Households that heat and cool one bedroom or small living room need the indoor half of a split air conditioner. It hangs high on a wall, takes in room air and returns it cooled or warmed. The outdoor half already exists. This is a low to middle priced product, so cost counts on every piece. We plan 200,000 a year.

One fitter on a ladder hangs it in the bay between a post and a window casing. It connects to flared copper pipes of 6.35 and 9.52 mm (7/16-20 and 5/8-18 UNF), a drain hose of 16 mm bore, and one flat four-core cable, 6.2 x 16 mm, with earth, 100 V supply and signal. Pipes may leave at the back, below, or at either side. The user works it by remote control, aims the air, and washes the filters without tools. Mains parts must be reachable only with a tool.

The maker is an appliance firm with a press shop, plastics and rubber moulding, die casting, machining, tube work, brazing, welding, painting, foam conversion and electronics assembly. It buys motors, fasteners and fittings from catalogue suppliers.

| Need | Target or limit |
|---|---|
| Width (900 mm bay, 50 mm free each side) | 800 mm |
| Height; depth from wall | 310; 200 mm |
| Mass | 9 kg |
| Cooling | 2.2 kW |
| Sound, high fan | 40 dB(A) |
| Refrigerant pressure | 4.15 MPa, factor 3 on bursting |
| Condensate | by gravity, every run falling 1 in 100 |
| Room at 27 °C, 80 % humidity | no sweating |
| Aim of the air | 70° up and down by remote; 30° each way sideways by hand |
| Opening the front | 30 N at most; stays open by itself |

## Design

**What the duty asks of the air**

I take three quarters of the 2.2 kW as cooling and the rest as moisture wrung out. If the air leaves 9 K colder, I need 1,650 / (1.2 × 1,005 × 9) = 0.15 m³/s, or 9 m³ a minute. For quiet running I want about 1 m/s through the fins, so the coil needs about 0.15 m² of face.

The other load cases are 4.15 MPa in the copper, water at 10 °C in a room whose dew point is 23 °C, warm air that makes long plastic parts grow, and the unit's weight on its hooks.

**Wrapping the coil round the fan**

Axial fans of about 260 mm would fit the height, but covering the width takes three of them and three motors, and they blow straight out instead of down into the room. A cross-flow fan needs one motor and gives a sheet of air as wide as the coil. Its price is small gaps all round, which the mouldings must hold.

An upright flat coil is the simplest. Even at the full 310 mm height, with 80 mm below for pan and outlet and 10 mm for the roof, it gives 220 × 610 mm = 0.134 m². I fold the coil over the rotor instead: three slabs of 84 × 610 mm give 0.154 m² in a casing only 275 mm high. Air enters through the top. The front slab is the hard one to feed, so I open the shell behind the front panel and use the panel's inside as the duct wall. That gives a throat of about 20 mm at the slab's top. I still expect only 0.7 to 0.8 of the other slabs' air speed there.

The rotor is 93 mm across and 603 mm long. The stabiliser, which parts suction from discharge, stands 4 mm from it, and the rear guide comes to 4.6 mm and opens from there. The outlet is 606 × 46 mm, so the air leaves at 0.15 / 0.028 = 5.4 m/s.

The width is then spent: 610 mm of coil, 56 mm at the left for hairpin bends, bearing and drain, and 131 mm at the right for brazed bends, motor, pipes and electrical box.

The coil has 24 tubes of 6.35 × 0.4 mm copper, made as 12 hairpins. One path through all of them would lose an estimated 2.4 bar. Two paths halve both flow and length, which leaves about 0.35 bar, so I use two, with a bought Y branch at each end.

**Keeping the water in**

The front slabs drip into a pan. The rear slab drips into a gutter moulded in the frame, which spills into the pan at the left. Drips from the bends at the right would land on the fan motor, so its clamp is also a roof, sloping 3° forward into the pan. Beyond it the pipes are lagged.

The hose falls 5.3 mm over its 361 mm run along the unit. Level floors in pan and gutter would let water stand, so both rise 0.6° towards the right. That is 1.05 in 100 and takes 7 mm of height. There is room for it, with 40 mm between the pan's foam and the coil and 19 mm over the gutter's floor. In the pan the foam liner makes the slope, its floor thickening from 5 to 12 mm. In the gutter the moulded floor itself slopes, 2.1 mm thick at the back wall and up to 2.6 mm at the scroll, and the lagging under it is cut to match.

The liner is 5 mm thick on the pan's two sloping sides. The floor between them is so narrow that thicker sides nearly close it.

**Aiming the air and opening the front**

One flap, 602 mm long, closes the outlet. It weighs about 87 g with its centre 13 mm from the axis, so it needs 11 mN m, plus the air's push, from a 50 mN m geared stepper. The stepper keys straight into its right end. The flap grows 602 × 9e-5 × 30 = 1.6 mm in heating, half of it each way from its middle. The plate has 1.9 mm of room at each end. Its socket stands 1.3 mm from the round part of the stepper's shaft, and the shaft's tip has 1.5 mm, as 0.5 mm would let the hot flap rub there. A fork holds its middle, as pins at the ends alone would let so long a strip sag.

Twelve vanes in two sets turn 35° each way. A link bar ties each set, and small pips bow the bar against the vanes so that friction holds the setting.

The front panel snaps onto two top pivots and two lower catches and swings up 85°. Two flexible leaves then drop behind ridges and hold it while two filters slide out forwards, without tools.

**Hanging and connecting**

A steel plate goes on the wall first. The unit hangs on two hooks, with about 40 N on the right one, nearer the motor, and its foot is pushed in until two barbs latch in tongues on the plate. The pipe bay lies low at the back. Scored knock-outs below and 2 mm panels in both sides let the pipes out where the house needs them. The terminal block sits behind a screwed cover at the right, reached with only the panel lifted.

**Making 200,000**

Frame, shell and pan are injection-moulded HIPS, cheap and stable, with walls of 2.5 to 3 mm and draft. The frame takes in scroll, gutter and fan seats, so one tool sets the gap between rotor and rear guide. Panel, band and flap are ABS for their finish. The electrical box, its cover, the service cover and the motor clamp are flame-retardant ABS.

The rotor cannot be one moulding. With 0.54° of draft on each face, a 600 mm blade would grow from 0.9 to about 12 mm thick, and the blades are only 7 mm apart. Ten SAN sections of 60 mm are ultrasonically welded, the nine plain ones each turned 4° from the last so that the blades do not all pass the stabiliser together.

Fins are stamped from aluminium strip, and their collars set the pitch. Wall plate and coil end plates come from progressive dies in 0.76 mm galvanised steel. Motors, flare fittings, branches, terminal block, hose, thermistor and screws are bought.

Assembly starts with the coil: lace, expand, braze, leak-test, lag. Vanes and foam go into the frame. The fan, with motor and bearing attached, is laid in from the front and clamped. The coil slides in from the right. Pan with flap and stepper, then hose, then electrical box follow. The leads are plugged in before the box's cover closes. Shell, filters and panel come last.

**What holds and what does not**

- **Size:** met. Width 798 mm of 800 at the wall, its widest place; height 275 mm of 310; depth about 179 mm of 200 at the panel's top.
- **Mass:** met, at 8 kg of 9.
- **Cooling and sound:** to be tested. The face area suits the duty, but I have not worked out the flow that the fan delivers against filters and fins, which must be done before release.
- **Pressure:** met. The highest stress is in the 0.35 mm belled neck of the hairpins: 4.15 × 6.8 / (2 × 0.35) = 40 MPa, a factor of 5 against 200 MPa for soft copper, where 3 is asked.
- **Connections and exits:** met, for both flares, the hose, the cable and pipes that leave at the back or towards the left. Both unions face left, so pipes that leave towards the right must turn back inside the bay, and pipes that leave below must bend down through a 48 mm wide knock-out. Both bends have still to be laid out.
- **Mains behind a tool:** met; both covers are screwed.
- **Condensate fall:** missed in part. The hose falls 1.5 in 100, and pan and gutter fall 1.05 in 100 to the left. Only the gutter's spout is level, for 20 mm up to its open end, and about 1 ml stands in the well of the plugged outlet at the right; the spout must slope too, and the well be filled. But a hose on that right outlet would meet the pan's high end, and 7 mm of water would stand at the left. How the pan can fall to either side has to be worked out, and the fall of a hose that leaves on the right must be checked.
- **Sweating:** missed. With resistances of 0.14 for foam, 0.01 for wall and 0.125 m²K/W for the surface, the pan's outer face is at 27 − 17 × 0.125 / 0.28 = 19.4 °C. That is dry to about 63 % humidity, not 80 %. The scroll is also bare where it runs close to the wall plate. The pan must widen to take 18 mm of foam, which gives 27 − 17 × 0.125 / 0.64 = 23.7 °C, and the scroll must come forward for foam behind it. With the floor's slope, 13 mm more foam still leaves 40 − 13 − 7 = 20 mm under the front slab. Both fit: the pan can widen forwards, where the leaning front stands over 20 mm behind the panel's top, and the scroll's air, at 27 − 9 = 18 °C, needs less than 18 mm of the 21 mm of depth still free. The present 5 mm gives only 27 − 9 × 0.125 / 0.28 = 23.0 °C under the outlet and 27 − 17 × 0.125 / 0.32 = 20.4 °C on the gas pipe. Both must thicken, as must the liquid pipe's 5 mm and the hose's 2.5 mm, and the bay must make room. But 23.7 °C is barely above the dew point, and shell and band keep some of the room's warmth from the pan, so a run at 27 °C and 80 % must show that it stays dry.
- **Aim:** to be tested. The flap turns 85° and the vanes 35° each way, but the flap's first degrees only open the outlet, and I have not shown how far the air follows. The hot flap comes close to its motor's shaft: 0.8 mm of growth and 0.2 mm of play at the fork leave 1.3 − 0.8 − 0.2 = 0.3 mm. Moulding scatter over 300 mm can use that up, so the socket must be shortened.
- **Front:** to be tested. I estimate 25 N to free both catches. The leaves should hold 0.45 to 0.6 N m against the panel's 0.33, which is thin at the end of the tolerances, so first mouldings must prove it.
- **Hanging by one fitter:** not shown. The flare nuts take both hands while the foot stands off the wall, so the unit needs a prop, which isn't in the model yet.
- **Cost:** not shown; pieces and tools have yet to be priced.

Some smaller weaknesses stay open. The rotor's drive section lacks one blade, to let a key reach the set screw, and balancing must take out about 50 g mm. The earth screw has 1.66 mm of tapped collar, 2.4 threads, and the collar must be drawn deeper unless it bears the full tightening torque. The stabiliser and indicator window are only glued. The stabiliser carries next to nothing, but the window carries the display board, so its glue takes every push on the button, and it must get hooks into the shell.

The model that follows still has thin foam in the pan, under the outlet and on pipes and hose, a bare scroll too far back for foam and a pan that falls only to the left. Please hold its release until all three are put right and the fan's flow is worked out; the foam also changes the casing's outline.

design.py (build123d, millimetres) builds the pieces and their assembly, and ends with product, the parts list, where each made piece names the folder of its shop programs. Its other words: bodies: what moves as one, the first standing still; joins: how the copies of a body hold; joints: a tree, each at 0 in the pose drawn; after: joints that move first; holds_by: the pair that keeps a setting, or hand, or load; stops: copies that meet at the end of a range; loops: pins that close a linkage; followers: pushed along until they touch; cables: drawn only; order: each copy with the way it comes from, and how far; show: about six seconds of the product at work; stands: false if it is held, hung or bolted down; mounted: what a wall, door or bench holds; comes_out: pulls right out; bends: pressed aside as the other moves; limbs: a latch, tab or flap that bends as part of its piece; yearly: how many are made in a year; spec: the ratings, loads, sizes and flows of such a product. Part 1 of 3:

FILE: design.py
"""Wall-mounted indoor unit of a split air conditioner. The wall is at y = 0; sections are given as (y, z)."""
import math
from functools import cache

from build123d import *


# Casing
WIDTH, HEIGHT, CORNER, SIDE_TAPER = 798, 275, 8, 3.5
WALL, DRAFT, GAP = 2.5, 0.6, 0.4
SKIN = 3  # the shell's wall, thick enough to fill from one sprue
LEAN, TOP_SLOPE, UNDER_SLOPE = 8, 12, 1.5
FRONT = Plane(Pos(0, -138, 5) * Rot(90 + LEAN, 0, 0))  # the shell's face; panel and band stand on it
TOP = Plane(Pos(0, 0, HEIGHT) * Rot(TOP_SLOPE, 0, 0))
UNDER = Plane(Rot(-UNDER_SLOPE, 0, 0))
SEAM, SEAM_Z, UNDER_REAR = -86, 12, -9  # the frame's underside meets the shell's, and ends in a shadow gap at the wall
KNOCK_OUT_X, KNOCK_OUT = 347, (48, 58, 10)
SIDE_EXIT, SIDE_EXIT_T = (-55, 48), 2  # thin panels that the installer cuts out
TOP_HOOKS = (-300, 0, 300)

# Panel and band, in the plane of the front
FACE_HALF, RIM, NOSE_R = 390, 7, 5
BAND_LOW, BAND_HIGH, PANEL_LOW, PANEL_CORNER, PANEL_CROWN = -1.5, 55, 56.2, 238, 243
PANEL_PIVOT, ARM_X, ARM_HALF, PANEL_OPEN = (229, -13), 372, 4.5, 85
STAY_X, STAY_W, STAY_R, STAY_RIDGE = 354, 16, 13.3, (225.5, 0.8)  # leaves that hold the panel open
CATCH_X, CATCH_Y, CATCH_W = 381, 62, 4
BAND_HOOKS, BAND_HOOK_Y, BAND_SLOT = (-360, -180, 0, 180, 360), 42, (-4.5, 9)  # each slot takes a hook and a peg
PIVOT_D, EYE_D, FLAP_THROAT, FLAP_SLIT, PANEL_THROAT, PANEL_SLIT = 4, 4.2, 3.4, 12, 3.2, 9  # pins and the forks that snap over them
SERVICE_AT, SERVICE, SERVICE_SCREW, SERVICE_LIP, SERVICE_HOOK = (364.5, 151), (38, 96), (364.5, 96), 7, (22, 4)
SERVICE_SCREW_L = 9.5
WINDOW_LOW, RAIL_Y, POST_W = 86, 200, 16  # the shell's openings behind the panel, which let air down to the front slab

# Intake, in the plane of the top
GRILLE, SLATS, SLAT_W = (-163, -20), 20, 4
FILTER_W, FILTER_Y, FILTER_T, MESH_T, GUIDE_GAP, MULLION = 299, (-175, -7.4), 1.6, 0.2, 2.6, 4
FILTER_PITCH, FILTER_RIB_HALF, FRONT_RIB, REAR_RIB, REAR_RIB_PITCH = 48, 141, 8, 1.6, 5

# Air channel
MID, OUTLET_HALF = -37.5, 303.2
END_HALF = 307.5  # to the middle of the end walls
LIP, FLOOR_ANGLE, DUCT_H = (SEAM, 3.5), 40, 46
FLOOR = Plane(Pos(0, *LIP) * Rot(FLOOR_ANGLE, 0, 0))
THROAT_R, GUIDE_R, GUIDE_ANGLE, SCROLL_REAR = 50, 73, 54, -7
GUTTER_Z, END_TOP, BAY_LOW, SPOUT_X = 138, 156.5, 52, -365
FOAM_T, SEAL, SEAL_Z = 5, (10, 3), 169
FALL = 0.6  # degrees by which the floors of pan and gutter fall to the left, a little over 1 in 100

# Fan
FAN = (-64, 108)
ROTOR_D, RING_ID, RING_T, DISC_T, SECTION, SECTIONS, WELD_GROOVE = 93, 66, 2.5, 3, 60, 10, 0.8
BLADES, BLADE_IN, BLADE_R, BLADE_CAMBER, BLADE_ROOT, BLADE_TIP = 35, 35, 10, 76, 2, 0.9
ROTOR_HALF = (SECTIONS * SECTION + DISC_T) / 2
HUB_D, HUB_L, HUB_GRIP, HUB_CHAMFER, SET_SCREW_AT, SET_SCREW_ANGLE = 15, 18, 7, 0.3, 12.5, -5
SHAFT_D, SHAFT_FLAT, STUB_D, STUB_L, STUB_OUT = 8, 3.5, 5, 24, 13
MOTOR_D, MOTOR_L, MOTOR_X, MOTOR_BOSS = 80, 38, 275, 24
MOUNT_D, MOUNT_FLANGE, BEARING_D, BUSH_D, SQUEEZE = 34, 3.5, 21, 10, 0.6
SADDLE_X = MOTOR_X + MOTOR_L + MOUNT_FLANGE + 1.5
CAP_SCREWS, CLAMP_SCREWS = [(-355, 92), (-355, 124)], [(284, 57), (324, 134)]
ROOF_X, ROOF_Y, ROOF_SLOPE, FENCE, SKIRT_Z = (272.5, 302.5), -8, 3, 2.5, 82  # the drip roof over the motor

# Coil
TUBE_D, TUBE_WALL, TUBE_PITCH, ROW_PITCH, SLAB_TUBES = 6.35, 0.4, 21, 12.7, 8
FIN_T, FIN_PITCH, FINS = 0.15, 1.4, 436
EXPANDED_D, COLLAR_D = 6.6, 6.52  # the tubes are laced loose, then expanded into the collars
SLAB_W, SLAB_L, STACK = 2 * ROW_PITCH, SLAB_TUBES * TUBE_PITCH / 2, FINS * FIN_PITCH
COIL_FOOT, SLAB_ANGLES = (-114.5, 79), (3, -35, -153)
SHEET, BEND_R = 0.76, 1
PLATE_X, TUBE_END = MID + STACK / 2, MID + STACK / 2 + 8
HAIRPIN_LEG, BEND_LEG, SOCKET, BRAZE_GAP, BEND_RISE, BRIDGE = STACK + 13, 9, 6, 0.05, 14.5, 3
BEND_X, BRANCH_L = TUBE_END + BEND_LEG - SOCKET, 19
FLANGE_Y, FLANGE_W, FLANGE_Z, FLANGE_HOLE, COIL_SCREWS, FOOT, FOOT_W = -18, 43, (186, 236), 36, (194, 226), (-52, 55), 12
SEAT = Plane(Pos(0, FAN[0], END_TOP) * Rot(1, 0, 0))  # the top of the end walls, on which the coil stands
FLANGE_SLOT = 7  # in the left end plate, for the scatter and growth of coil and frame
EARTH_Z, EARTH_D, EARTH_COLLAR, LUG_T = 210, 4, 0.9, 0.8
SLEEVE_D, SLEEVE_WALL, SLEEVE_L = 7.938, 0.75, 16
GAS = dict(d=9.525, wall=0.75, radius=19, x=341.5, to=(-15, 37), end=-20, thread=15.88, per_inch=18, flats=17, nut=22)
LIQUID = dict(d=6.35, wall=0.7, radius=13, x=333, to=(-33, 24.5), end=-80, thread=11.11, per_inch=20, flats=14, nut=17)
UNION_SOCKET, RETAINER_AT, RETAINER_X = 8, (300.5, -12, 57), (292, 306)

# Drain pan
PAN_X, PAN_LOW, PAN_HIGH, TONGUE, LINER_TOP = (-375, 306), 30, 84, 35, 77.3
PAN_FRONT = [(4, PAN_LOW), (6, 46), (4.2, PAN_HIGH)]  # depth behind the shell's face, and height
PORT, PORT_X, SPIGOT_D, PORT_D, SPIGOT_END = (-128.5, 37.8), -361, 14, 10, -88
HOSE_D, CUFF_D, CUFF_L, HOSE_CORNER, HOSE_END = 22, 17, 14, (PORT_X, -14, 19.5), (0, -14, 14.2)
EAR_Y, EAR_Z, SHELL_SCREW_Z, PAN_SCREWS, SHELL_WEB = -97, 57, 77, (-382, 314), (-141.5, -134.6)
CHEEK_HALF, STABILISER_TIP = 304.6, (-104, 76.5)

# Flap and vanes
FLAP_END_GAP = 2  # the flap grows in the warm air
FLAP_AXIS, FLAP_Y, FLAP_HALF, FLAP_T, FLAP_OPEN = (-102, 14), (-133.5, -87.3), OUTLET_HALF - FLAP_END_GAP, 3, 85
FLAP_DROP = FLAP_AXIS[1] + FLAP_AXIS[0] * math.tan(math.radians(UNDER_SLOPE))
FLAP_PIN_END, FORK_T, FLAP_STOPS = CHEEK_HALF + 3, 3.4, (-168, -56, 56, 168)
STEPPER_X, STEPPER_ANGLE, STEPPER_OFFSET, STEPPER_EAR = MID + 312, 55, 8, 15.5  # drives the flap without a crank
VANES, VANE_PITCH, VANE_SET, VANE_AT, VANE_CRANK, VANE_SWING, VANE_T = 6, 48, 151, 42, 20, 35, 1.6
LINK_PIP = 0.9

# Indicator, in the plane of the underside
WINDOW_X, WINDOW_Y, LAMPS, LAMP_Y = (269, 342), (-138, -112), (283, 299, 315), -115.5
BUTTON_AT, BUTTON, BUTTON_TRAVEL = (325, -93.5), 10, 0.3
SENSOR_AT, SENSOR_SLOT, SENSOR_PITCH = (337.5, -99), (9, 2.5), 6
DISPLAY_Z, DISPLAY_SCREWS = 10.5, [(279, -127), (341, -127), (304, -92)]
DISPLAY_OUTLINE = [(274, -132), (346, -132), (346, -84), (298, -84), (298, -112.5), (274, -112.5)]

# Electrical box
BOX = Plane(Pos(352, -70.5, 158) * Location(Plane.YZ))
BOX_SIZE, BOX_DEPTH, BOX_WALL, BOX_EAR, BOX_LUG, BOX_TONGUE, BOX_NOTCH = (103, 127), 33, 2, (52.5, 71, 20), 66, -50, (-36, -8)
BOARD, BOARD_T, BOARD_Z, BOARD_HOLES, BUZZER_AT = (90, 112), 1.6, 8, (80, 102), (12, -39)
PLUGS = {"live": (-37, 40), "neutral": (-37, 32.08), "signal": (-39, 22), "fan": (27, -42), "swing": (-2, -50.5), "display": (-28, -49), "coil": (-39, -30)}
POLES, TERMINAL_Y, TERMINAL_HOLES, TERMINAL_PITCH, FITTING_X, FITTING_Z = ("earth", "live", "neutral", "signal"), 8, 52.5, 10.5, -58, BOX_DEPTH / 2
CORD_Y, CORD_HOLES, CORD_T, CORD_NIP, CORD_RIBS = -38, 24, 6.2, 0.8, (-3, 3)  # for flat cable VVF 4 x 1.6 (JIS C 3342), 6.2 x 16

# Wall plate
WALL_PLATE, BEAD, BEAD_SIZE = (744, 62, 250), 3, (160, 8)
BEADS = [(x, z) for x in range(-261, 262, 174) for z in (76, 200)]
BACK = -(SHEET + BEAD)  # the frame's back bears on the beads
HANGERS, HANGER_W, HANGER_OUT, HANGER_UP = (-250, 250), 30, 7.5, 8
LATCHES, LATCH_Z, LATCH_W, LATCH_OUT, LATCH_BARB, SIDE_PLAY = (-361, 361), 58.5, 18, 10, 0.7, 2.5
LATCH_EYE_Y, LATCH_EYE = BACK - 1.3, (11, 3.1)
PLATE_WINDOWS, PLATE_WINDOW, PLATE_WINDOW_Z = (-230, 0, 230), (170, 80), 138
PLATE_HOLES = [(x, z) for x in range(-340, 341, 85) for z in (94, 228)]

# Tapping screws: pilot and clearance holes
PILOT, CLEAR, SMALL_PILOT, SMALL_CLEAR = 2.8, 3.9, 2.3, 3.2
BOSS_L, PLINTH = 13, 13

BASE = (Align.CENTER, Align.CENTER, Align.MIN)
FORWARD, RIGHTWARD = Rot(90, 0, 0), Rot(0, 90, 0)


def polar(centre, radius, angle):
    return centre[0] + radius * math.cos(math.radians(angle)), centre[1] + radius * math.sin(math.radians(angle))


def on(plane, y, z=0):
    """The section point at y, z of a plane that lies along the unit."""
    return tuple(plane.from_local_coords((0, y, z)))[1:]


def behind_front(depth, z):
    """The section point at height z that lies depth behind the shell's face."""
    y0, z0 = on(FRONT, 0, -depth)
    return y0 - (z - z0) * math.tan(math.radians(LEAN)), z


def bar(section, x0, x1, root=None):
    """A section drawn out from x0 to x1; its two ends are drafted away from the plane root."""
    with BuildPart() as piece:
        with BuildSketch(Plane.YZ.offset(x0)):
            add(section) if isinstance(section, Sketch) else Polygon(*section, align=None)
        extrude(amount=x1 - x0, dir=(1, 0, 0))
        if root:
            draft(piece.faces().filter_by(Axis.X), root, DRAFT)
    return piece.part


def rib(section, x, thickness, root):
    return bar(section, x - thickness / 2, x + thickness / 2, root)


def pad(plane, xs, ys, height, taper=1):
    """A drafted block on a plane; it grows against the plane's normal if height is negative."""
    with BuildPart() as piece:
        with BuildSketch(plane):
            with Locations((sum(xs) / 2, sum(ys) / 2)):
                Rectangle(abs(xs[1] - xs[0]), abs(ys[1] - ys[0]))
        extrude(amount=height)
        if taper:
            draft(piece.faces().filter_by(plane, reverse=True), plane, math.copysign(1, height) * taper)
    return piece.part


def sloped(z, height, tilt=0):
    """The room above a floor that rises to the right from height z at the pan's left end; below it if height is negative."""
    return pad(Plane(Pos(PAN_X[0], 0, z) * Rot(tilt, -FALL, 0)), (-20, 720), (-160, 20), height, 0)


def boss(place, d, height, taper=1):
    """A drafted round boss, d across at place, that widens along -z of place."""
    with BuildPart() as piece:
        with Locations(place * Pos(0, 0, -height)):
            Cone(d / 2 + height * math.tan(math.radians(taper)), d / 2, height, align=BASE)
    return piece.part


def pilot(place, d, depth):
    """The drafted core of a screw's hole, d across at place, down its -z."""
    return boss(place * Pos(0, 0, -depth) * Rot(180, 0, 0), d - 2 * depth * math.tan(math.radians(DRAFT)), depth + 0.5, DRAFT)


def revolved(*profile):
    """A round piece from its half section (radius, z)."""
    with BuildPart() as piece:
        with BuildSketch(Plane.XZ):
            Polygon(*profile, align=None)
        revolve()
    return piece.part


def fork(outline, at, throat, slit):
    """An arm's section, with an eye at "at" that snaps over a pivot pin from below."""
    with BuildSketch() as arm:
        Polygon(*outline, align=None)
        with Locations(at):
            Circle(EYE_D / 2, mode=Mode.SUBTRACT)
            Polygon((-throat / 2, 0), (-throat / 2, -2), (-3, -5), (3, -5), (throat / 2, -2), (throat / 2, 0), align=None, mode=Mode.SUBTRACT)
            Polygon((-0.9, 0), (0.9, 0), (0.7, slit), (-0.7, slit), align=None, mode=Mode.SUBTRACT)
    return arm.sketch


@cache
def casing(inset):
    """The room inside the casing's outer faces, inset from them."""
    side = Plane(Pos(WIDTH / 2, 0, 0) * Rot(0, 0, -SIDE_TAPER) * Location(Plane.YZ))
    with BuildPart() as body:
        with Locations((0, -100, HEIGHT / 2)):
            Box(WIDTH + 20, 220, HEIGHT + 20)
        for face in (FRONT, TOP, -UNDER, side):
            split(bisect_by=face.offset(-inset), keep=Keep.BOTTOM)
        split(bisect_by=Plane.YZ)
        mirror(about=Plane.YZ)
        fillet(body.edges().filter_by(lambda e: abs(e.tangent_at().Y) > 0.9), CORNER - inset)
    return body.part


def air_space(depth):
    """The section in front of the scroll: a flat floor, the throat and the rear guide, each depth behind the air face."""
    y = SCROLL_REAR - THROAT_R
    z = LIP[1] + THROAT_R / math.cos(math.radians(FLOOR_ANGLE)) + (y - LIP[0]) * math.tan(math.radians(FLOOR_ANGLE))
    with BuildSketch() as space:
        with BuildLine():
            throat = CenterArc((y, z), THROAT_R + depth, FLOOR_ANGLE - 90, 90 - FLOOR_ANGLE)
            guide = CenterArc((SCROLL_REAR - GUIDE_R, z), GUIDE_R + depth, 0, GUIDE_ANGLE)
            Polyline(guide @ 1, ((guide @ 1).X, 170), (-120, 170), on(FLOOR, -20, -depth), throat @ 0)
        make_face()
    return space.sketch


def behind_scroll(outline):
    with BuildSketch() as space:
        Polygon(*outline, align=None)
        add(air_space(WALL), mode=Mode.SUBTRACT)
    return space.sketch


def along_x(x, at, angle=0):
    """A place on a line along the unit, with z to the right."""
    return Pos(x, *at) * Location(Plane.YZ) * Rot(0, 0, angle)


def across(x, a, b, way=1):
    """The place of a U-tube from section point a to b, whose bend points to the right (way = 1) or left."""
    return Location(Plane((x, *a), x_dir=(0, b[0] - a[0], b[1] - a[1]), z_dir=(way, 0, 0)))


def lower_corner(gap, rear):
    """The lower rear corner of the casing, which belongs to the frame."""
    return bar([(SEAM - gap, -9), (rear, -9), (rear, SEAM_Z + 2 + gap), (SEAM - gap, SEAM_Z + gap)], -WIDTH, WIDTH)


SLABS = [Pos(0, *COIL_FOOT) * Location(Plane.YZ) * Rot(0, 0, SLAB_ANGLES[0])]
for before, angle in zip(SLAB_ANGLES, SLAB_ANGLES[1:]):
    SLABS.append(SLABS[-1] * Pos(0, SLAB_L + 0.5) * Rot(0, 0, angle - before) * Pos(0, 0.5))
FIN_HOLES = [(-ROW_PITCH * (0.5 + k % 2), TUBE_PITCH * (k + 0.5) / 2) for k in range(SLAB_TUBES)]


def on_slab(slab, *point):
    return tuple((SLABS[slab] * Pos(*point)).position)[1:]


# Two equal paths run side by side from the liquid branch to the gas branch, and change rows at each fold.
PATHS = [[on_slab(slab, *hole) for slab in range(len(SLABS)) for hole in FIN_HOLES[(path + slab) % 2::2]] for path in (0, 1)]
TUBES = PATHS[0] + PATHS[1]
HAIRPIN_ENDS = list(zip(TUBES[::2], TUBES[1::2]))
RETURN_ENDS = [path[k:k + 2] for path in PATHS for k in (1, 5, 9)]
LONG_FRONT, TOP_CROSS, FRONT_CROSS, LONG_TOP = (path[k:k + 2] for path in PATHS for k in (3, 7))
for pipe, k in ((LIQUID, 0), (GAS, -1)):
    pipe["tubes"] = [path[k] for path in PATHS]
    pipe["from"] = tuple((a + b) / 2 for a, b in zip(*pipe["tubes"]))
SENSOR = across(BEND_X + BRIDGE, *LONG_FRONT) * Pos((math.dist(*LONG_FRONT) - SLEEVE_L) / 2, -(TUBE_D + SLEEVE_D) / 2, BEND_RISE) * RIGHTWARD
RETAINER_SEAT = Pos(RETAINER_AT) * Rot(-90, 0, 0)
HOSE_SEAT = Pos(PORT_X, SPIGOT_END, PORT[1]) * FORWARD
VANE_X = [[MID + side * VANE_SET + (k - (VANES - 1) / 2) * VANE_PITCH for k in range(VANES)] for side in (-1, 1)]
FILTER_X = [MID + side * (MULLION + FILTER_W + 2 * GAP) / 2 for side in (-1, 1)]
COIL_SEATS = [Pos(MID + side * (STACK / 2 + FLANGE_HOLE), FLANGE_Y, z) * FORWARD for side in (-1, 1) for z in COIL_SCREWS]
EARTH_SEAT = Pos(PLATE_X + FLANGE_HOLE, FLANGE_Y - SHEET, EARTH_Z) * FORWARD
BOX_SEAT = Location(BOX) * Pos(BOX_EAR) * Rot(0, -90, 0)
TOWERS = [Pos(x, FAN[0], z) * FORWARD for x, z in CAP_SCREWS + CLAMP_SCREWS] + [Pos(x, EAR_Y, EAR_Z) * FORWARD for x in PAN_SCREWS]
SHELL_SEATS = [Pos(x, *behind_front(0.6, SHELL_SCREW_Z)) * FORWARD for x in PAN_SCREWS]
STEPPER = Pos(STEPPER_X, *FLAP_AXIS) * Location(Plane.YZ) * Rot(0, 0, STEPPER_ANGLE)
STEPPER_SEATS = [STEPPER * Pos(STEPPER_OFFSET, side * STEPPER_EAR) for side in (-1, 1)]
FITTINGS = [Pos(FITTING_X, TERMINAL_Y + side * TERMINAL_HOLES / 2, FITTING_Z) * Rot(0, -90, 0) for side in (-1, 1)]
FITTINGS += [Pos(FITTING_X, CORD_Y, FITTING_Z + side * CORD_HOLES / 2) * Rot(0, -90, 0) for side in (-1, 1)]
BOARD_POSTS = [at * Pos(0, 0, BOARD_Z) for at in GridLocations(*BOARD_HOLES, 2, 2)]
BOX_LUGS = [Pos(0, side * BOX_LUG, BOX_DEPTH) for side in (-1, 1)]
FROM_BACK, FROM_SPLIT, FROM_RIM = Plane.XZ.offset(-BACK), Plane.XZ.offset(-FAN[0]), -Plane.XY.offset(PAN_HIGH)

def make_wall_plate():
    width, low, high = WALL_PLATE
    with BuildPart() as plate:
        with BuildSketch(Plane.XZ):
            with Locations((0, (low + high - SHEET - BEND_R) / 2)):
                Rectangle(width, high - SHEET - BEND_R - low)
            with Locations(*[(x, PLATE_WINDOW_Z) for x in PLATE_WINDOWS]):
                RectangleRounded(*PLATE_WINDOW, 10, mode=Mode.SUBTRACT)
            with Locations(*PLATE_HOLES):
                Circle(2.5, mode=Mode.SUBTRACT)
            with Locations(*[(x, high) for x in HANGERS]):
                Rectangle(HANGER_W + 4, 10, mode=Mode.SUBTRACT)
        extrude(amount=SHEET)
        for depth, mode in ((SHEET, Mode.ADD), (0, Mode.SUBTRACT)):  # beads
            with BuildSketch(Plane.XZ.offset(depth)):
                with Locations(*BEADS):
                    RectangleRounded(BEAD_SIZE[0] + 2 * BEAD, BEAD_SIZE[1] + 2 * BEAD, BEAD + 3)
            extrude(amount=BEAD, taper=45, mode=mode)
        with BuildSketch(mode=Mode.PRIVATE) as hanger:
            with BuildLine():
                FilletPolyline((-SHEET / 2, high - 6), (-SHEET / 2, high - SHEET / 2), (-HANGER_OUT, high - SHEET / 2), (-HANGER_OUT, high + HANGER_UP), radius=BEND_R + SHEET / 2)
            trace(line_width=SHEET)
        add([rib(hanger.sketch, x, HANGER_W, None) for x in HANGERS])
        with BuildSketch(mode=Mode.PRIVATE) as latch:  # tongues below, whose eyes take the frame's barbs
            with BuildLine():
                FilletPolyline((-SHEET / 2, low + 1), (-SHEET / 2, LATCH_Z), (-LATCH_OUT, LATCH_Z), radius=BEND_R + SHEET / 2)
            trace(line_width=SHEET)
        add([rib(latch.sketch, x, LATCH_W, None) for x in LATCHES])
        with Locations(*[(x, LATCH_EYE_Y, LATCH_Z) for x in LATCHES]):
            Box(*LATCH_EYE, 2, mode=Mode.SUBTRACT)
    return plate.part

def make_frame():
    with BuildPart() as frame:
        # Scroll with its end walls, rear gutter and back wall
        ends = [on(FLOOR, 5, -WALL), on(FLOOR, 75, -WALL), (BACK, BAY_LOW), (BACK, on(SEAT, BACK - FAN[0])[1]), (FAN[0], END_TOP), (FAN[0], 64), (-79, 63.5), on(FLOOR, 9), on(FLOOR, 1.5)]
        add(rib(ends, MID, 2 * END_HALF + 3.4, FROM_BACK))
        add(bar(behind_scroll([(-34.5, GUTTER_Z), (0, GUTTER_Z), (0, 160), (-35, 160)]), SPOUT_X, MID + END_HALF - 1.3, -Plane.XY.offset(END_TOP)) & sloped(GUTTER_Z, 40), mode=Mode.SUBTRACT)
        add(bar([(BACK, BAY_LOW), (BACK, HEIGHT), (BACK - 2, HEIGHT), (BACK - 3.4, GUTTER_Z), (BACK - WALL, BAY_LOW)], -WIDTH, WIDTH) & casing(SKIN + GAP))
        add((casing(0) - casing(WALL)) & lower_corner(0, UNDER_REAR))
        split(bisect_by=FROM_BACK)
        add(rib(air_space(0), MID, 2 * END_HALF - 1.4, -Plane.XZ.offset(100)), mode=Mode.SUBTRACT)
        add(rib(behind_scroll([(-40, 30), (0, 30), (0, GUTTER_Z + 9), (-40, GUTTER_Z + 9)]), MID, 2 * END_HALF - 1, FROM_BACK) & sloped(GUTTER_Z - 2, -130, 1.4), mode=Mode.SUBTRACT)
        # The gutter spills from a spout into a chute, which ends over the drain pan
        add(bar([(BACK, GUTTER_Z - 2.5), (BACK, GUTTER_Z), (-19, GUTTER_Z), (-23, 144), (-25, 143), (-20, GUTTER_Z - 2)], SPOUT_X, MID - END_HALF))
        add(pad(FROM_BACK, (PORT_X - 10.5, PORT_X + 10.5), (64, 72), 4), mode=Mode.SUBTRACT)
        add(rib([(BACK, 71.5), (BACK, 79), (-96, 71.5), (-96, 64.5)], PORT_X, 20, FROM_BACK))
        add(rib([(BACK - 3, 74), (BACK - 3, 80), (-97, 73), (-97, 67)], PORT_X, 15, -Plane.XZ.offset(97)), mode=Mode.SUBTRACT)
        # Saddles for bearing and motor
        add(rib([(BACK, FAN[1] - 21), (BACK, FAN[1] + 20), (FAN[0], FAN[1] + 19), (FAN[0], FAN[1] - 20)], SADDLE_X, 3.4, FROM_BACK))
        for x, d in ((MID - END_HALF, BEARING_D), (MID + END_HALF, MOUNT_D), (SADDLE_X, MOUNT_D)):
            with Locations((x, *FAN)):
                Cylinder((d - SQUEEZE) / 2, 5, rotation=(0, 90, 0), mode=Mode.SUBTRACT)
        # Screw bosses; the high ones stand on plinths that are cored from the back
        for top, wall in zip(TOWERS, (MID - END_HALF, MID - END_HALF, MID + END_HALF, SADDLE_X, None, None)):
            x, y, z = top.position
            reach = [x - PLINTH / 2, x + PLINTH / 2] + ([wall] if wall else [])
            left, right, deck = min(reach), max(reach), Plane.XZ.offset(-y - BOSS_L)
            add(pad(deck, (left, right), (z - PLINTH / 2, z + PLINTH / 2), y + BOSS_L - BACK, -DRAFT))
            add(pad(deck.offset(-WALL), (left + 2, right - 2), (z + 2 - PLINTH / 2, z - 2 + PLINTH / 2), y, -DRAFT), mode=Mode.SUBTRACT)
            add(boss(top, 7, BOSS_L))
        add([boss(top, 7, BACK - top.position.Y) for top in (*COIL_SEATS, BOX_SEAT)])
        add([pilot(top, PILOT, BOSS_L) for top in (*TOWERS, *COIL_SEATS, BOX_SEAT)], mode=Mode.SUBTRACT)
        # A sunk seat for the pipe retainer
        (left, right), (x, y, z) = RETAINER_X, RETAINER_AT
        add(pad(FROM_BACK, (left - 2, right + 2), (z - PLINTH / 2, z + 9), BACK - y + WALL, DRAFT))
        add(pad(FROM_BACK, (left, right), (z - PLINTH, z + 6.5), BACK - y, DRAFT), mode=Mode.SUBTRACT)
        add(boss(Pos(x, y - BOSS_L, z) * FORWARD, 7, BOSS_L - 1))
        add(pilot(RETAINER_SEAT, PILOT, 11.5), mode=Mode.SUBTRACT)
        # Barbs for the shell; slots for the wall plate's hangers and the electrical box
        add([rib([(BACK, HEIGHT - 7), (BACK, HEIGHT - SKIN), (BACK - 0.8, HEIGHT - SKIN), (BACK - 2, HEIGHT - 4.8), (BACK - 2, HEIGHT - 7)], x, 14, None) for x in TOP_HOOKS])
        with Locations(*[(x, BACK, WALL_PLATE[2] - 6) for x in HANGERS]):
            Box(HANGER_W + 2 * SIDE_PLAY, 10, 12, mode=Mode.SUBTRACT)
        with Locations(Location(BOX) * Pos(BACK - BOX.origin.Y, BOX_TONGUE, BOX_WALL / 2)):
            Box(10, 16 + GAP, BOX_WALL + GAP, mode=Mode.SUBTRACT)
        # Slots for the plate's tongues: they keep the unit down, and their barbs let go when it is pushed up and drawn forward
        high, tip = LATCH_Z + SHEET / 2 + 0.1, LATCH_Z + SHEET / 2 - LATCH_BARB
        low = tip - SHEET - 0.5
        for x in LATCHES:
            add(rib([(BACK, low - 1), (BACK, high + GAP), (BACK - 1, high), (BACK - 4, high), (BACK - 4, low), (BACK - 1, low)], x, LATCH_W + 2 * SIDE_PLAY, None), mode=Mode.SUBTRACT)
            add(rib([(BACK, high + 1), (BACK, high + GAP), (BACK - 2.2, tip), (BACK - WALL, tip), (BACK - WALL, high + 1)], x, LATCH_EYE[0] - 2 * SIDE_PLAY, None))
        # Stops for the link bars; the vanes' eyes are square so that the mould's halves can form them
        add([rib([on(FLOOR, 17, -1), on(FLOOR, 30, -1), on(FLOOR, 21, 6)], MID + k * 2 * VANE_SET, 2, None) for k in (-1, 0, 1)])
        with BuildSketch(FLOOR.offset(1)):
            with Locations(*[(x, VANE_AT) for row in VANE_X for x in row]):
                Rectangle(PIVOT_D, PIVOT_D)
        extrude(amount=-WALL - 2, mode=Mode.SUBTRACT)
        # Scored pipe knock-outs
        with BuildSketch(UNDER):
            with Locations((-KNOCK_OUT_X, 0), (KNOCK_OUT_X, 0)):
                RectangleRounded(KNOCK_OUT[0], 2 * KNOCK_OUT[1], KNOCK_OUT[2])
                RectangleRounded(KNOCK_OUT[0] - 2, 2 * KNOCK_OUT[1] - 2, KNOCK_OUT[2] - 1, mode=Mode.SUBTRACT)
        extrude(amount=1, both=True, mode=Mode.SUBTRACT)
    return frame.part


def arm_slot(x):
    stop = polar(PANEL_PIVOT, ARM_HALF, -PANEL_OPEN)
    slot = [(222, 1), (222.3, -21), (233, -21), polar(stop, 3.5, 90 - PANEL_OPEN), polar(stop, 12, 90 - PANEL_OPEN), (242, 1)]
    return FRONT * rib(slot, x, 3.9, -Plane.XY)


def filter_mouth(x):
    lip = FRONT.to_local_coords(TOP.from_local_coords((0, GRILLE[0], -SKIN)))
    return pad(FRONT.offset(lip.Z), (x - FILTER_W / 2 - GAP, x + FILTER_W / 2 + GAP), (RAIL_Y + 8, lip.Y), 20, -1)


def side_exits():
    """Recesses inside the two lower rear corners."""
    y, z = SIDE_EXIT
    return bar([(y, 0), (0, 0), (0, z - y * math.tan(math.radians(LEAN + 2))), (y, z)], -WIDTH, WIDTH) & casing(SIDE_EXIT_T)


def make_shell():
    guide_low, guide_out = TOP.offset(-SKIN - GUIDE_GAP - 2), MULLION / 2 + FILTER_W + 2 * GAP
    with BuildPart() as shell:
        add(casing(0))
        add(casing(SKIN), mode=Mode.SUBTRACT)
        split(bisect_by=Plane.XZ.offset(0.8))
        add(lower_corner(GAP, 0), mode=Mode.SUBTRACT)
        add(side_exits(), mode=Mode.SUBTRACT)
        # Filter guides and intake grille
        for xs in ((-guide_out - 2, -guide_out + 6), (-8, 8), (guide_out - 6, guide_out + 2)):
            add(pad(guide_low, [MID + x for x in xs], (FILTER_Y[0] - 5, GRILLE[1]), GUIDE_GAP + 2.5, -12) & casing(1))
        for x in FILTER_X:
            half = FILTER_W / 2 + GAP
            add(pad(TOP.offset(-SKIN), (x - half, x + half), (GRILLE[0] - 5, GRILLE[1] + 5), -GUIDE_GAP, 2), mode=Mode.SUBTRACT)
            pitch = (2 * half + SLAT_W) / SLATS
            add([pad(TOP.offset(-SKIN), (x - half + k * pitch, x - half + (k + 1) * pitch - SLAT_W), GRILLE, SKIN + 0.5, -5) for k in range(SLATS)], mode=Mode.SUBTRACT)
            add(filter_mouth(x), mode=Mode.SUBTRACT)
            side = math.copysign(1, x - MID)
            add(pad(FRONT.offset(-SKIN - 0.5), (MID + side * POST_W / 2, x + side * half), (WINDOW_LOW, RAIL_Y - 8), SKIN + 1, -1), mode=Mode.SUBTRACT)
        add([pad(TOP.offset(-SKIN - 0.1), (x - 7.5, x + 7.5), (-7.2, -4.1), SKIN + 0.5, -5) for x in TOP_HOOKS], mode=Mode.SUBTRACT)
        # Pivots for the panel; the end of each slot stops its arm
        for x in (-ARM_X, ARM_X):
            add(pad(FRONT.offset(-1), (x - 4.4, x + 4.4), (PANEL_PIVOT[0] - 5, PANEL_PIVOT[0] + 13), -18.5) & casing(1))
            add(arm_slot(x), mode=Mode.SUBTRACT)
            with Locations(Location(FRONT) * Pos(x, *PANEL_PIVOT)):
                Cylinder(PIVOT_D / 2, 5, rotation=(0, 90, 0))
        # A window for each of the panel's stays, and the ridge behind which it drops
        y, z = STAY_RIDGE
        for x in (-STAY_X, STAY_X):
            add(pad(FRONT.offset(-SKIN - 0.5), (x - STAY_W / 2 - 1, x + STAY_W / 2 + 1), (y - 13, y - 1.6), SKIN + 1, -1), mode=Mode.SUBTRACT)
            add(FRONT * rib([(y - 1.4, 0), (y, z), (y + z / math.tan(math.radians(50)), 0)], x, STAY_W + 2, None))
        # Seats for the shell's screws and the service cover; slots for catches and hooks
        add([boss(seat * Rot(180, 0, 0), 8, 2, 12) for seat in SHELL_SEATS], mode=Mode.SUBTRACT)
        add(boss(Location(FRONT) * Pos(*SERVICE_SCREW, 0.5 - SERVICE_SCREW_L) * Rot(180, 0, 0), 6, SERVICE_SCREW_L - 1.5))
        add(pilot(Location(FRONT) * Pos(SERVICE_SCREW), SMALL_PILOT, SERVICE_SCREW_L), mode=Mode.SUBTRACT)
        with BuildSketch(FRONT.offset(2)):
            with Locations(*[tuple(FRONT.to_local_coords(seat.position))[:2] for seat in SHELL_SEATS]):
                Circle(CLEAR / 2 + 0.4)
            with Locations(SERVICE_AT):
                RectangleRounded(*SERVICE, 4)
            with Locations((-CATCH_X, CATCH_Y + 1.8), (CATCH_X, CATCH_Y + 1.8)):
                Rectangle(CATCH_W + 1, 4)
            with Locations(*[(x + sum(BAND_SLOT) / 2, BAND_HOOK_Y - 1.3) for x in BAND_HOOKS]):
                Rectangle(BAND_SLOT[1] - BAND_SLOT[0], 2.8)
        extrude(amount=-9, mode=Mode.SUBTRACT)
        # Outlet, indicator window, button and sensor slots
        add(pad(FRONT.offset(-5), (MID - OUTLET_HALF, MID + OUTLET_HALF), (-9, 8), 9, 0), mode=Mode.SUBTRACT)
        add(pad(FRONT.offset(-5), WINDOW_X, (-9, 5), 9, 0), mode=Mode.SUBTRACT)
        with BuildSketch(UNDER.offset(SKIN / 2)):
            with Locations((MID, SEAM - 24)):
                Rectangle(2 * OUTLET_HALF, 50)
            with Locations((sum(WINDOW_X) / 2, WINDOW_Y[1] - 11.5)):
                Rectangle(WINDOW_X[1] - WINDOW_X[0], 23)
            with Locations(BUTTON_AT):
                RectangleRounded(BUTTON + 0.6, BUTTON + 0.8, 1.3)
            with Locations(SENSOR_AT), GridLocations(1, SENSOR_PITCH, 1, 4):
                Rectangle(*SENSOR_SLOT)
        extrude(amount=SKIN, dir=FRONT.y_dir, both=True, mode=Mode.SUBTRACT)
    return shell.part


def panel_outline(inset):
    half, low, corner = FACE_HALF - inset, PANEL_LOW + inset, PANEL_CORNER - inset
    with BuildSketch() as outline:
        with BuildLine():
            Polyline((-half, corner), (-half, low), (half, low), (half, corner))
            ThreePointArc((half, corner), (0, PANEL_CROWN - inset), (-half, corner))
        make_face()
        fillet(outline.vertices().group_by(Axis.Y)[-1], 7 - inset)
    return outline.sketch


def panel_arm():
    y, z = PANEL_PIVOT
    return fork([(y - ARM_HALF, RIM - WALL), (y - ARM_HALF, z - 3), (y + ARM_HALF, z - 3), (y + ARM_HALF, RIM - WALL)], PANEL_PIVOT, PANEL_THROAT, PANEL_SLIT)


def make_panel():
    inner = Plane.XY.offset(RIM - WALL)
    y, z = PANEL_PIVOT
    with BuildPart() as panel:
        with BuildSketch(Plane.XY.offset(1)):
            add(panel_outline(0))
        extrude(amount=RIM - 1, taper=1)
        fillet(panel.faces().sort_by(Axis.Z)[-1].edges(), 1.2)
        with BuildSketch(Plane.XY.offset(1)):
            add(panel_outline(2))
        extrude(amount=RIM - WALL - 1, taper=1, mode=Mode.SUBTRACT)
        # Two ribs; the lower one rests on the shell
        add(pad(inner, (-ARM_X, ARM_X), (WINDOW_LOW - 6, WINDOW_LOW - 4.4), WALL - RIM))
        add(pad(inner, (-ARM_X, 330), (RAIL_Y - 0.8, RAIL_Y + 0.8), -3))
        stay = [(y - STAY_R, RIM - WALL), (y - STAY_R - 0.2, z - 1.6), (y - STAY_R - 1.8, z - 1.6), (y - STAY_R - 2, RIM - WALL)]
        catch = [(CATCH_Y, RIM - WALL), (CATCH_Y, -SKIN - 0.1), (CATCH_Y - 0.7, -3.8), (CATCH_Y - 0.7, -4.3), (CATCH_Y + 0.3, -6.5), (CATCH_Y + 1.2, -6.5), (CATCH_Y + 1.6, RIM - WALL)]
        for side in (-1, 1):
            add(rib(panel_arm(), side * ARM_X, 3, -inner))
            add(rib(stay, side * STAY_X, STAY_W, -inner))
            add(rib(catch, side * CATCH_X, CATCH_W, -inner))
            add(pad(inner, (side * CATCH_X - 4, side * CATCH_X + 4), (PANEL_LOW - 1, PANEL_LOW + 3), -RIM, -1), mode=Mode.SUBTRACT)
    return panel.part


def make_band():
    inner, y = Plane.XY.offset(RIM - WALL), BAND_HOOK_Y
    with BuildPart() as band:
        add(pad(Plane.XY, (-FACE_HALF, FACE_HALF), (BAND_LOW, BAND_HIGH), RIM))
        fillet(band.edges().filter_by(Axis.X).group_by(Axis.Z)[-1].sort_by(Axis.Y)[0], NOSE_R)
        fillet(band.edges().filter_by(lambda e: abs(e.center().X) > FACE_HALF - 1 and e.center().Z > 0.5 and e.center().Y < BAND_HIGH - 1), 1.5)
        with BuildSketch(mode=Mode.PRIVATE) as hollow:
            Polygon((BAND_LOW + 2.4, -1), (BAND_HIGH + 1, -1), (BAND_HIGH + 1, RIM - WALL), (BAND_LOW + WALL, RIM - WALL), align=None)
            fillet(hollow.vertices().group_by(Axis.Y)[-1].sort_by(Axis.X)[0], NOSE_R - WALL)
        add(rib(hollow.sketch, 0, 2 * FACE_HALF - 4, Plane.XY), mode=Mode.SUBTRACT)
        hook = [(y, RIM - WALL), (y - 1.5, RIM - WALL), (y - 1.2, -5.6), (y - 0.3, -5.6), (y + 0.6, -3.5), (y + 0.6, -SKIN - 0.05), (y, -SKIN - 0.05)]
        peg = [(y, 0), (y - 2.6, 0), (y - 2.55, -2), (y - 1.5, -4.5), (y - 0.3, -4.5)]
        for x in BAND_HOOKS:  # beside each hook a rib bears on the shell; its peg fills the slot's height and keeps the barb engaged
            add(rib(hook, x, 8, -inner))
            add(pad(inner, (x + 7, x + 8.5), (14, BAND_HIGH - 3), WALL - RIM))
            add(rib(peg, x + 7.75, 1.3, -Plane.XY))
    return band.part


def make_service_cover():
    (x, y), (width, height), (hook_w, hook_l) = SERVICE_AT, SERVICE, SERVICE_HOOK
    top = y + height / 2
    with BuildPart() as cover:
        with BuildSketch():
            with Locations((x, y - 5)):
                RectangleRounded(width + 6, height + 16, 5)
            with Locations(SERVICE_SCREW):
                Circle(SMALL_CLEAR / 2, mode=Mode.SUBTRACT)
        extrude(amount=1.6)
        # A deep lip stiffens it; the end away from the screw hooks behind the shell
        with BuildSketch():
            with Locations(SERVICE_AT):
                RectangleRounded(width - 2 * GAP, height - 2 * GAP, 4)
        extrude(amount=-SERVICE_LIP, taper=1)
        with BuildSketch():
            with Locations(SERVICE_AT):
                RectangleRounded(width - 4, height - 4, 2.4)
        extrude(amount=-SERVICE_LIP, taper=-1, mode=Mode.SUBTRACT)
        add(rib([(top - 1, -SKIN - 0.3), (top + hook_l - 1.5, -SKIN - 0.35), (top + hook_l, -SKIN - 1), (top + hook_l, -SKIN - 2.2), (top - 1, -SKIN - 2.8)], x, hook_w, None))
    return cover.part


def make_filter():
    front, rear = FILTER_Y
    with BuildPart() as frame:
        with BuildSketch():
            with Locations((0, (front + rear) / 2)):
                Rectangle(FILTER_W, rear - front)
            with Locations((0, sum(GRILLE) / 2)), GridLocations(FILTER_PITCH, FILTER_PITCH, 6, 3):
                RectangleRounded(45, 45, 2, mode=Mode.SUBTRACT)
        extrude(amount=FILTER_T)
        # Ribs keep it off the coil: two deep ones in front, of which the first is the grip, and three behind that pass over the coil's ridge
        ribs = [(front + FILTER_T / 2, FRONT_RIB), ((sum(GRILLE) - FILTER_PITCH) / 2, FRONT_RIB), *[(rear - FILTER_T - k * REAR_RIB_PITCH, REAR_RIB) for k in range(3)]]
        add([pad(Plane.XY, (-FILTER_RIB_HALF, FILTER_RIB_HALF), (y - FILTER_T / 2, y + FILTER_T / 2), -depth) for y, depth in ribs])
        for side in (-1, 1):  # bumps that drop behind the guides
            add(rib([(GRILLE[1] + 0.5, 0), (GRILLE[1] + 2, -0.7), (GRILLE[1] + 3, -0.7), (GRILLE[1] + 5, 0)], side * (FILTER_W / 2 - 3), 4, None))
    return frame.part


def make_mesh():
    with BuildPart() as mesh:
        with Locations((0, sum(GRILLE) / 2)):
            Box(FILTER_W - 6, GRILLE[1] - GRILLE[0] + 6, MESH_T, align=BASE)
    return mesh.part


def pan_rim():
    """The top edge of the pan's end walls, from the front down to the tongue."""
    return [(-140, PAN_HIGH), (-96, 68), on(FLOOR, TONGUE, DUCT_H + WALL), on(FLOOR, TONGUE, DUCT_H)]


def on_slope(inset, z):
    """The section point at height z that lies inset above the outlet's ceiling."""
    y0, z0 = on(FLOOR, 0, DUCT_H + inset)
    return y0 + (z - z0) / math.tan(math.radians(FLOOR_ANGLE)), z

def pan_wall(inset):
    """Floor and front wall of the trough, inset from its outer faces."""
    return [on_slope(inset, PAN_LOW + inset), *[behind_front(depth + inset, z + inset) for depth, z in PAN_FRONT]]


def trough(inset):
    return [*pan_wall(inset), on_slope(inset, PAN_HIGH + inset)]

def make_pan():
    tongue, knee, plate = on(FLOOR, TONGUE, DUCT_H), on_slope(0, PAN_LOW), FLAP_DROP - FLAP_T
    under_ceiling = on(FLOOR, TONGUE - 1, DUCT_H + 1)
    y, z = FLAP_AXIS
    with BuildPart() as pan:
        # Trough; its sloping floor is the ceiling of the outlet
        add(bar([*pan_wall(0), *pan_rim()], *PAN_X, FROM_RIM))
        add(boss(Pos(PORT_X, SPIGOT_END, PORT[1]) * Rot(-90, 0, 0), SPIGOT_D, SPIGOT_END - PORT[0], DRAFT))
        add(boss(Pos(PAN_X[1] + 15, *PORT) * RIGHTWARD, SPIGOT_D, 17, DRAFT))
        add(bar(trough(WALL), PAN_X[0] + WALL, PAN_X[1] - WALL, FROM_RIM), mode=Mode.SUBTRACT)
        add(boss(Pos(PORT_X, *PORT) * FORWARD, PORT_D, 42, DRAFT), mode=Mode.SUBTRACT)
        add(boss(Pos(PAN_X[1] - 4, *PORT) * Rot(0, -90, 0), PORT_D - 0.4, 20, DRAFT), mode=Mode.SUBTRACT)
        # Cheeks, the left one with an eye for the flap; a fork for its middle with the shoulder that stops it open; the ribs that it shuts on
        cheek = [(-135.3, PAN_LOW + 1), (-134.8, 7), (-83.5, 6.6), (-75, 13.7), (-74, tongue[1]), under_ceiling, (knee[0], PAN_LOW + 1)]
        add([rib(cheek, MID + side * CHEEK_HALF, 3, -Plane.XY.offset(tongue[1])) for side in (-1, 1)])
        with Locations(along_x(MID - CHEEK_HALF, FLAP_AXIS)):
            Cylinder(EYE_D / 2, 4, mode=Mode.SUBTRACT)
        shoulder = [polar(polar(FLAP_AXIS, plate, FLAP_OPEN - UNDER_SLOPE - 90), s, FLAP_OPEN - UNDER_SLOPE) for s in (9, 16)]
        arm = fork([(y - 4.5, z - 3), (y + 4.5, z - 3), (y + 4.6, z + 2), *shoulder, on(FLOOR, TONGUE - 2, DUCT_H + 1), on(FLOOR, 11, DUCT_H + 1)], FLAP_AXIS, FLAP_THROAT, FLAP_SLIT)
        add(rib(arm, MID, FORK_T, -Plane.XY.offset(tongue[1])))
        add([rib([(-137.4, PAN_LOW + 1), on(UNDER, -135.3, FLAP_T), on(UNDER, -130, FLAP_T), (-128, PAN_LOW + 1)], MID + x, 2, FROM_RIM.offset(PAN_HIGH - PAN_LOW)) for x in FLAP_STOPS])
        # Seat of the swing motor
        add(rib([(y - 4.6, 0), (y + 4.6, 0), (y + 4.4, z + 4.5), (y - 4.4, z + 4.5)], MID + CHEEK_HALF, 5, None), mode=Mode.SUBTRACT)
        add([boss(seat, 6, 7) for seat in STEPPER_SEATS])
        add([pilot(seat, SMALL_PILOT, 7) for seat in STEPPER_SEATS], mode=Mode.SUBTRACT)
        # Ears for the frame's towers, and open bosses for the shell's screws, each on a level web and an upright one
        for x, end, seat in zip(PAN_SCREWS, (PAN_X[0] + 1.5, PAN_X[1] - 1.5), SHELL_SEATS):
            add(pad(Plane.XY.offset(EAR_Z + 5), (end, x + math.copysign(5, x)), (EAR_Y + 0.03, EAR_Y - WALL - 0.03), -9, DRAFT))
            add(pad(Plane.XY.offset(SHELL_SCREW_Z + 1), (end, x + math.copysign(2, x)), SHELL_WEB, -2.4))
            add(pad(Plane.XY.offset(SHELL_SCREW_Z), (end, x + math.copysign(1.5, x)), (SHELL_WEB[1] - 3, SHELL_WEB[1] - 0.5), -16, DRAFT))
            add(boss(seat * Pos(0, 0, -BOSS_L) * Rot(180, 0, 0), 7, BOSS_L, 0.1) & casing(SKIN))
            add(pilot(seat, PILOT, BOSS_L), mode=Mode.SUBTRACT)
            with BuildSketch(Plane.XZ.offset(-EAR_Y)):
                with Locations((x, EAR_Z - 3)):
                    SlotCenterToCenter(6, CLEAR, rotation=90)
            extrude(amount=4, both=True, mode=Mode.SUBTRACT)
    return pan.part


def stabiliser_section():
    heel = on(FLOOR, TONGUE, DUCT_H + WALL)
    back = polar(STABILISER_TIP, 2, 225)
    return [heel, STABILISER_TIP, back, on(FLOOR, TONGUE - 2.2, DUCT_H + WALL + 2), on(FLOOR, TONGUE - 12, DUCT_H + WALL + 2), on(FLOOR, TONGUE - 12, DUCT_H + WALL)]


def make_stabiliser():
    return rib(stabiliser_section(), MID, 2 * CHEEK_HALF, None)


def make_liner():  # expanded polystyrene
    """Lines the whole trough, from the coil's foot down and up to the stabiliser."""
    edge, inset = on(FLOOR, TONGUE - 12.5, DUCT_H + WALL), WALL + FOAM_T
    with BuildPart() as liner:
        add(bar(trough(WALL), PAN_X[0] + WALL, PAN_X[1] - WALL, FROM_RIM))
        add(bar([(-150, 0), (-150, LINER_TOP), (-135, LINER_TOP), edge, (edge[0], 0)], -WIDTH, WIDTH), mode=Mode.INTERSECT)
        add(bar([*pan_wall(inset), (edge[0] + 1, edge[1] + 30), (edge[0] + 1, edge[1] + 0.1), on_slope(inset, edge[1] - 0.5)], PAN_X[0] + inset, PAN_X[1] - inset, FROM_RIM) & sloped(PAN_LOW + inset, 80), mode=Mode.SUBTRACT)
        for xs, ys in (((PORT_X - 6, PORT_X + 6), (-132, -114)), ((PAN_X[1] - 12, PAN_X[1]), (-132, -124))):  # ways to the two ports
            add(pad(Plane.XY.offset(PAN_LOW), xs, ys, PAN_HIGH - PAN_LOW, -1), mode=Mode.SUBTRACT)
    return liner.part


def scroll_lagging():
    """Lies on the back of the outlet's floor and the throat, with a groove for the vanes' barbs."""
    back, groove = -WALL - FOAM_T, -WALL - 3.3
    with BuildSketch() as section:
        add(behind_scroll([on(FLOOR, 14), on(FLOOR, 14, back), on(FLOOR, 100, back), (BACK - GAP, 76), (-20, 76)]))
        Polygon(*[on(FLOOR, VANE_AT + y, z) for y, z in ((-4, 0), (4, 0), (3, groove), (-3, groove))], align=None, mode=Mode.SUBTRACT)
    return section.sketch


def make_gutter_lagging():
    """Fills the hollow between the rear guide and the gutter, whose slope it follows."""
    with BuildPart() as lagging:
        add(make_foam(behind_scroll([(-40, 113), (BACK - GAP, 113), (BACK - GAP, GUTTER_Z + 9), (-40, GUTTER_Z + 9)])))
        add(sloped(GUTTER_Z - 2.1, -130, 1.4), mode=Mode.INTERSECT)
    return lagging.part


def make_foam(section):
    return rib(section, MID, 2 * CHEEK_HALF, None)


def make_coil_seal():
    with BuildPart() as seal:
        Box(STACK, *SEAL, align=BASE)
    return seal.part


def make_plug():
    return revolved((0, -10), (4.6, -10), (5.4, -8), (5.4, 0), (7, 0), (7, 2), (2.3, 2), (2.2, -7), (0, -7))


def hose_run(d, bore):
    """The hose lies in the pipe bay as delivered; the installer leads it out with the pipes."""
    with BuildPart() as run:
        with BuildLine():
            FilletPolyline(HOSE_SEAT.position, HOSE_SEAT.position + (0, 10, 0), HOSE_CORNER, HOSE_END, radius=HOSE_D)
        with BuildSketch(Plane(HOSE_SEAT)):
            Circle(d / 2)
            Circle(bore / 2, mode=Mode.SUBTRACT)
        sweep()
    return run.part


def make_hose():
    with BuildPart() as hose:
        add(hose_run(CUFF_D, SPIGOT_D))
        add(HOSE_SEAT * make_tube(CUFF_D, (CUFF_D - SPIGOT_D) / 2, CUFF_L))
        add(Plane(HOSE_END, z_dir=Vector(HOSE_END) - HOSE_CORNER) * make_tube(16, 8 - SPIGOT_D / 2, 2 * CUFF_L))  # takes drain hose of 16 mm bore
    return hose.part


def make_hose_jacket():
    return hose_run(HOSE_D, CUFF_D)


def make_hose_clip():
    with BuildPart() as clip:
        with BuildSketch():
            Circle(CUFF_D / 2 + 0.8)
            with Locations((-3, -CUFF_D / 2 - 2), (3, -CUFF_D / 2 - 2)):
                Rectangle(0.8, 6)
            Circle(CUFF_D / 2 - 0.04, mode=Mode.SUBTRACT)
        extrude(amount=8)
    return clip.part


def make_flap():
    front, rear, back = FLAP_Y[0] - FLAP_AXIS[0], FLAP_Y[1] - FLAP_AXIS[0], FLAP_T - FLAP_DROP
    with BuildPart() as flap:
        add(pad(Plane.XY.offset(back), (-FLAP_HALF, FLAP_HALF), (front, rear), -FLAP_T, 3))
        fillet(flap.faces().sort_by(Axis.Z)[0].edges().filter_by(Axis.X), 0.8)
        with BuildSketch(mode=Mode.PRIVATE) as lug:
            with BuildLine():
                head = CenterArc((0, 0), 4, 20, 140)
                Polyline(head @ 1, (-7, back), (7, back), head @ 0)
            make_face()
        for side in (-1, 1):
            add(rib(lug.sketch, side * 2.9, 2, Plane.XY.offset(back)))
            add(rib(lug.sketch, side * (FLAP_HALF - 1.5), WALL, Plane.XY.offset(back)))
        Cylinder(PIVOT_D / 2, 6, rotation=(0, 90, 0))
        with BuildSketch(Plane.YZ.offset(-FLAP_PIN_END)):
            Circle(PIVOT_D / 2)
        extrude(amount=FLAP_PIN_END - FLAP_HALF + 1.5)
        chamfer(flap.faces().sort_by(Axis.X)[0].edges(), 0.5)
        with BuildSketch(Plane.YZ.offset(FLAP_HALF - 1.5)):
            Circle(3.9)
        extrude(amount=STEPPER_X - MID - FLAP_HALF - 1.5)  # clear of the motor's collar when the flap is hot
        with BuildSketch(Plane.YZ.offset(STEPPER_X - MID)):  # socket for the 5 mm shaft with flats 3 mm apart
            Circle(2.55)
            Rectangle(6, 3.1, mode=Mode.INTERSECT)
        extrude(amount=-11.5, mode=Mode.SUBTRACT)
    return flap.part


def make_stepper():
    with BuildPart() as motor:
        with Locations((STEPPER_OFFSET, 0)):
            Cylinder(12, 19, align=BASE)
            with Locations((12, 0, 1)):
                Box(8, 14, 17, align=BASE)
        with BuildSketch():
            with Locations((STEPPER_OFFSET, 0)):
                SlotCenterToCenter(2 * STEPPER_EAR, 7, rotation=90)
                with GridLocations(1, 2 * STEPPER_EAR, 1, 2):
                    Circle(SMALL_CLEAR / 2, mode=Mode.SUBTRACT)
        extrude(amount=0.8)
        Cylinder(4, 3)
        Cylinder(2.55, 10, mode=Mode.SUBTRACT)
    return motor.part


def make_stepper_shaft():
    with BuildPart() as shaft:
        with BuildSketch(Plane.XY.offset(-10)):
            Circle(2.5)
            Rectangle(6, 3, mode=Mode.INTERSECT)
        extrude(amount=8.3)
        with Locations((0, 0, -1.7)):
            Cylinder(2.5, 6.6, align=BASE)
    return shaft.part


def make_vane():
    tip, barb = -VANE_CRANK - 5, -WALL - 0.1
    with BuildPart() as vane:
        with BuildSketch(Plane.YZ):
            # Its heel stands on the floor, so that its tail can hold the link bar down
            Polygon((8, 0), (8, 22), (-4, 38), (tip, 38), (tip, VANE_T + 0.1), (-12, VANE_T + 0.1), (-10, 0.4), (5, 0.4), (6, 0), align=None)
            Polygon((-2.4, barb), (-2.4, barb - 0.6), (-1.5, barb - 3), (1.5, barb - 3), (2.4, barb - 0.6), (2.4, barb), align=None)
        extrude(amount=VANE_T / 2, both=True)
        add(revolved((0, barb), (PIVOT_D / 2 - 0.08, barb), (PIVOT_D / 2 - 0.08, 0), (3.5, 0), (3.5, 1.5), (2, 1.5), (1, 16), (0, 16)))
        with Locations((0, -VANE_CRANK, 0.3)):
            Cylinder(1.5, 6, align=BASE)
        with Locations((0, 0, -2)):
            Box(8, 1.3, 12, mode=Mode.SUBTRACT)
    return vane.part


def make_link():
    with BuildPart() as link:
        with BuildSketch():
            Rectangle(2 * (VANE_SET - 1 - VANE_CRANK * math.sin(math.radians(VANE_SWING))), 7)
            with GridLocations(VANE_PITCH, 1, VANES, 1):
                Circle(1.6, mode=Mode.SUBTRACT)
        extrude(amount=VANE_T)
        add(pad(Plane.XY.offset(VANE_T), (-VANE_T / 2, VANE_T / 2), (-3.5, 3.5), 12))
        with GridLocations(2 * VANE_PITCH, 1, VANES // 2, 1):  # a pip bows the bar between each pair of vanes; their friction holds the setting
            add(boss(Pos(0, 0, -LINK_PIP) * Rot(180, 0, 0), 2, LINK_PIP, 45))
    return link.part
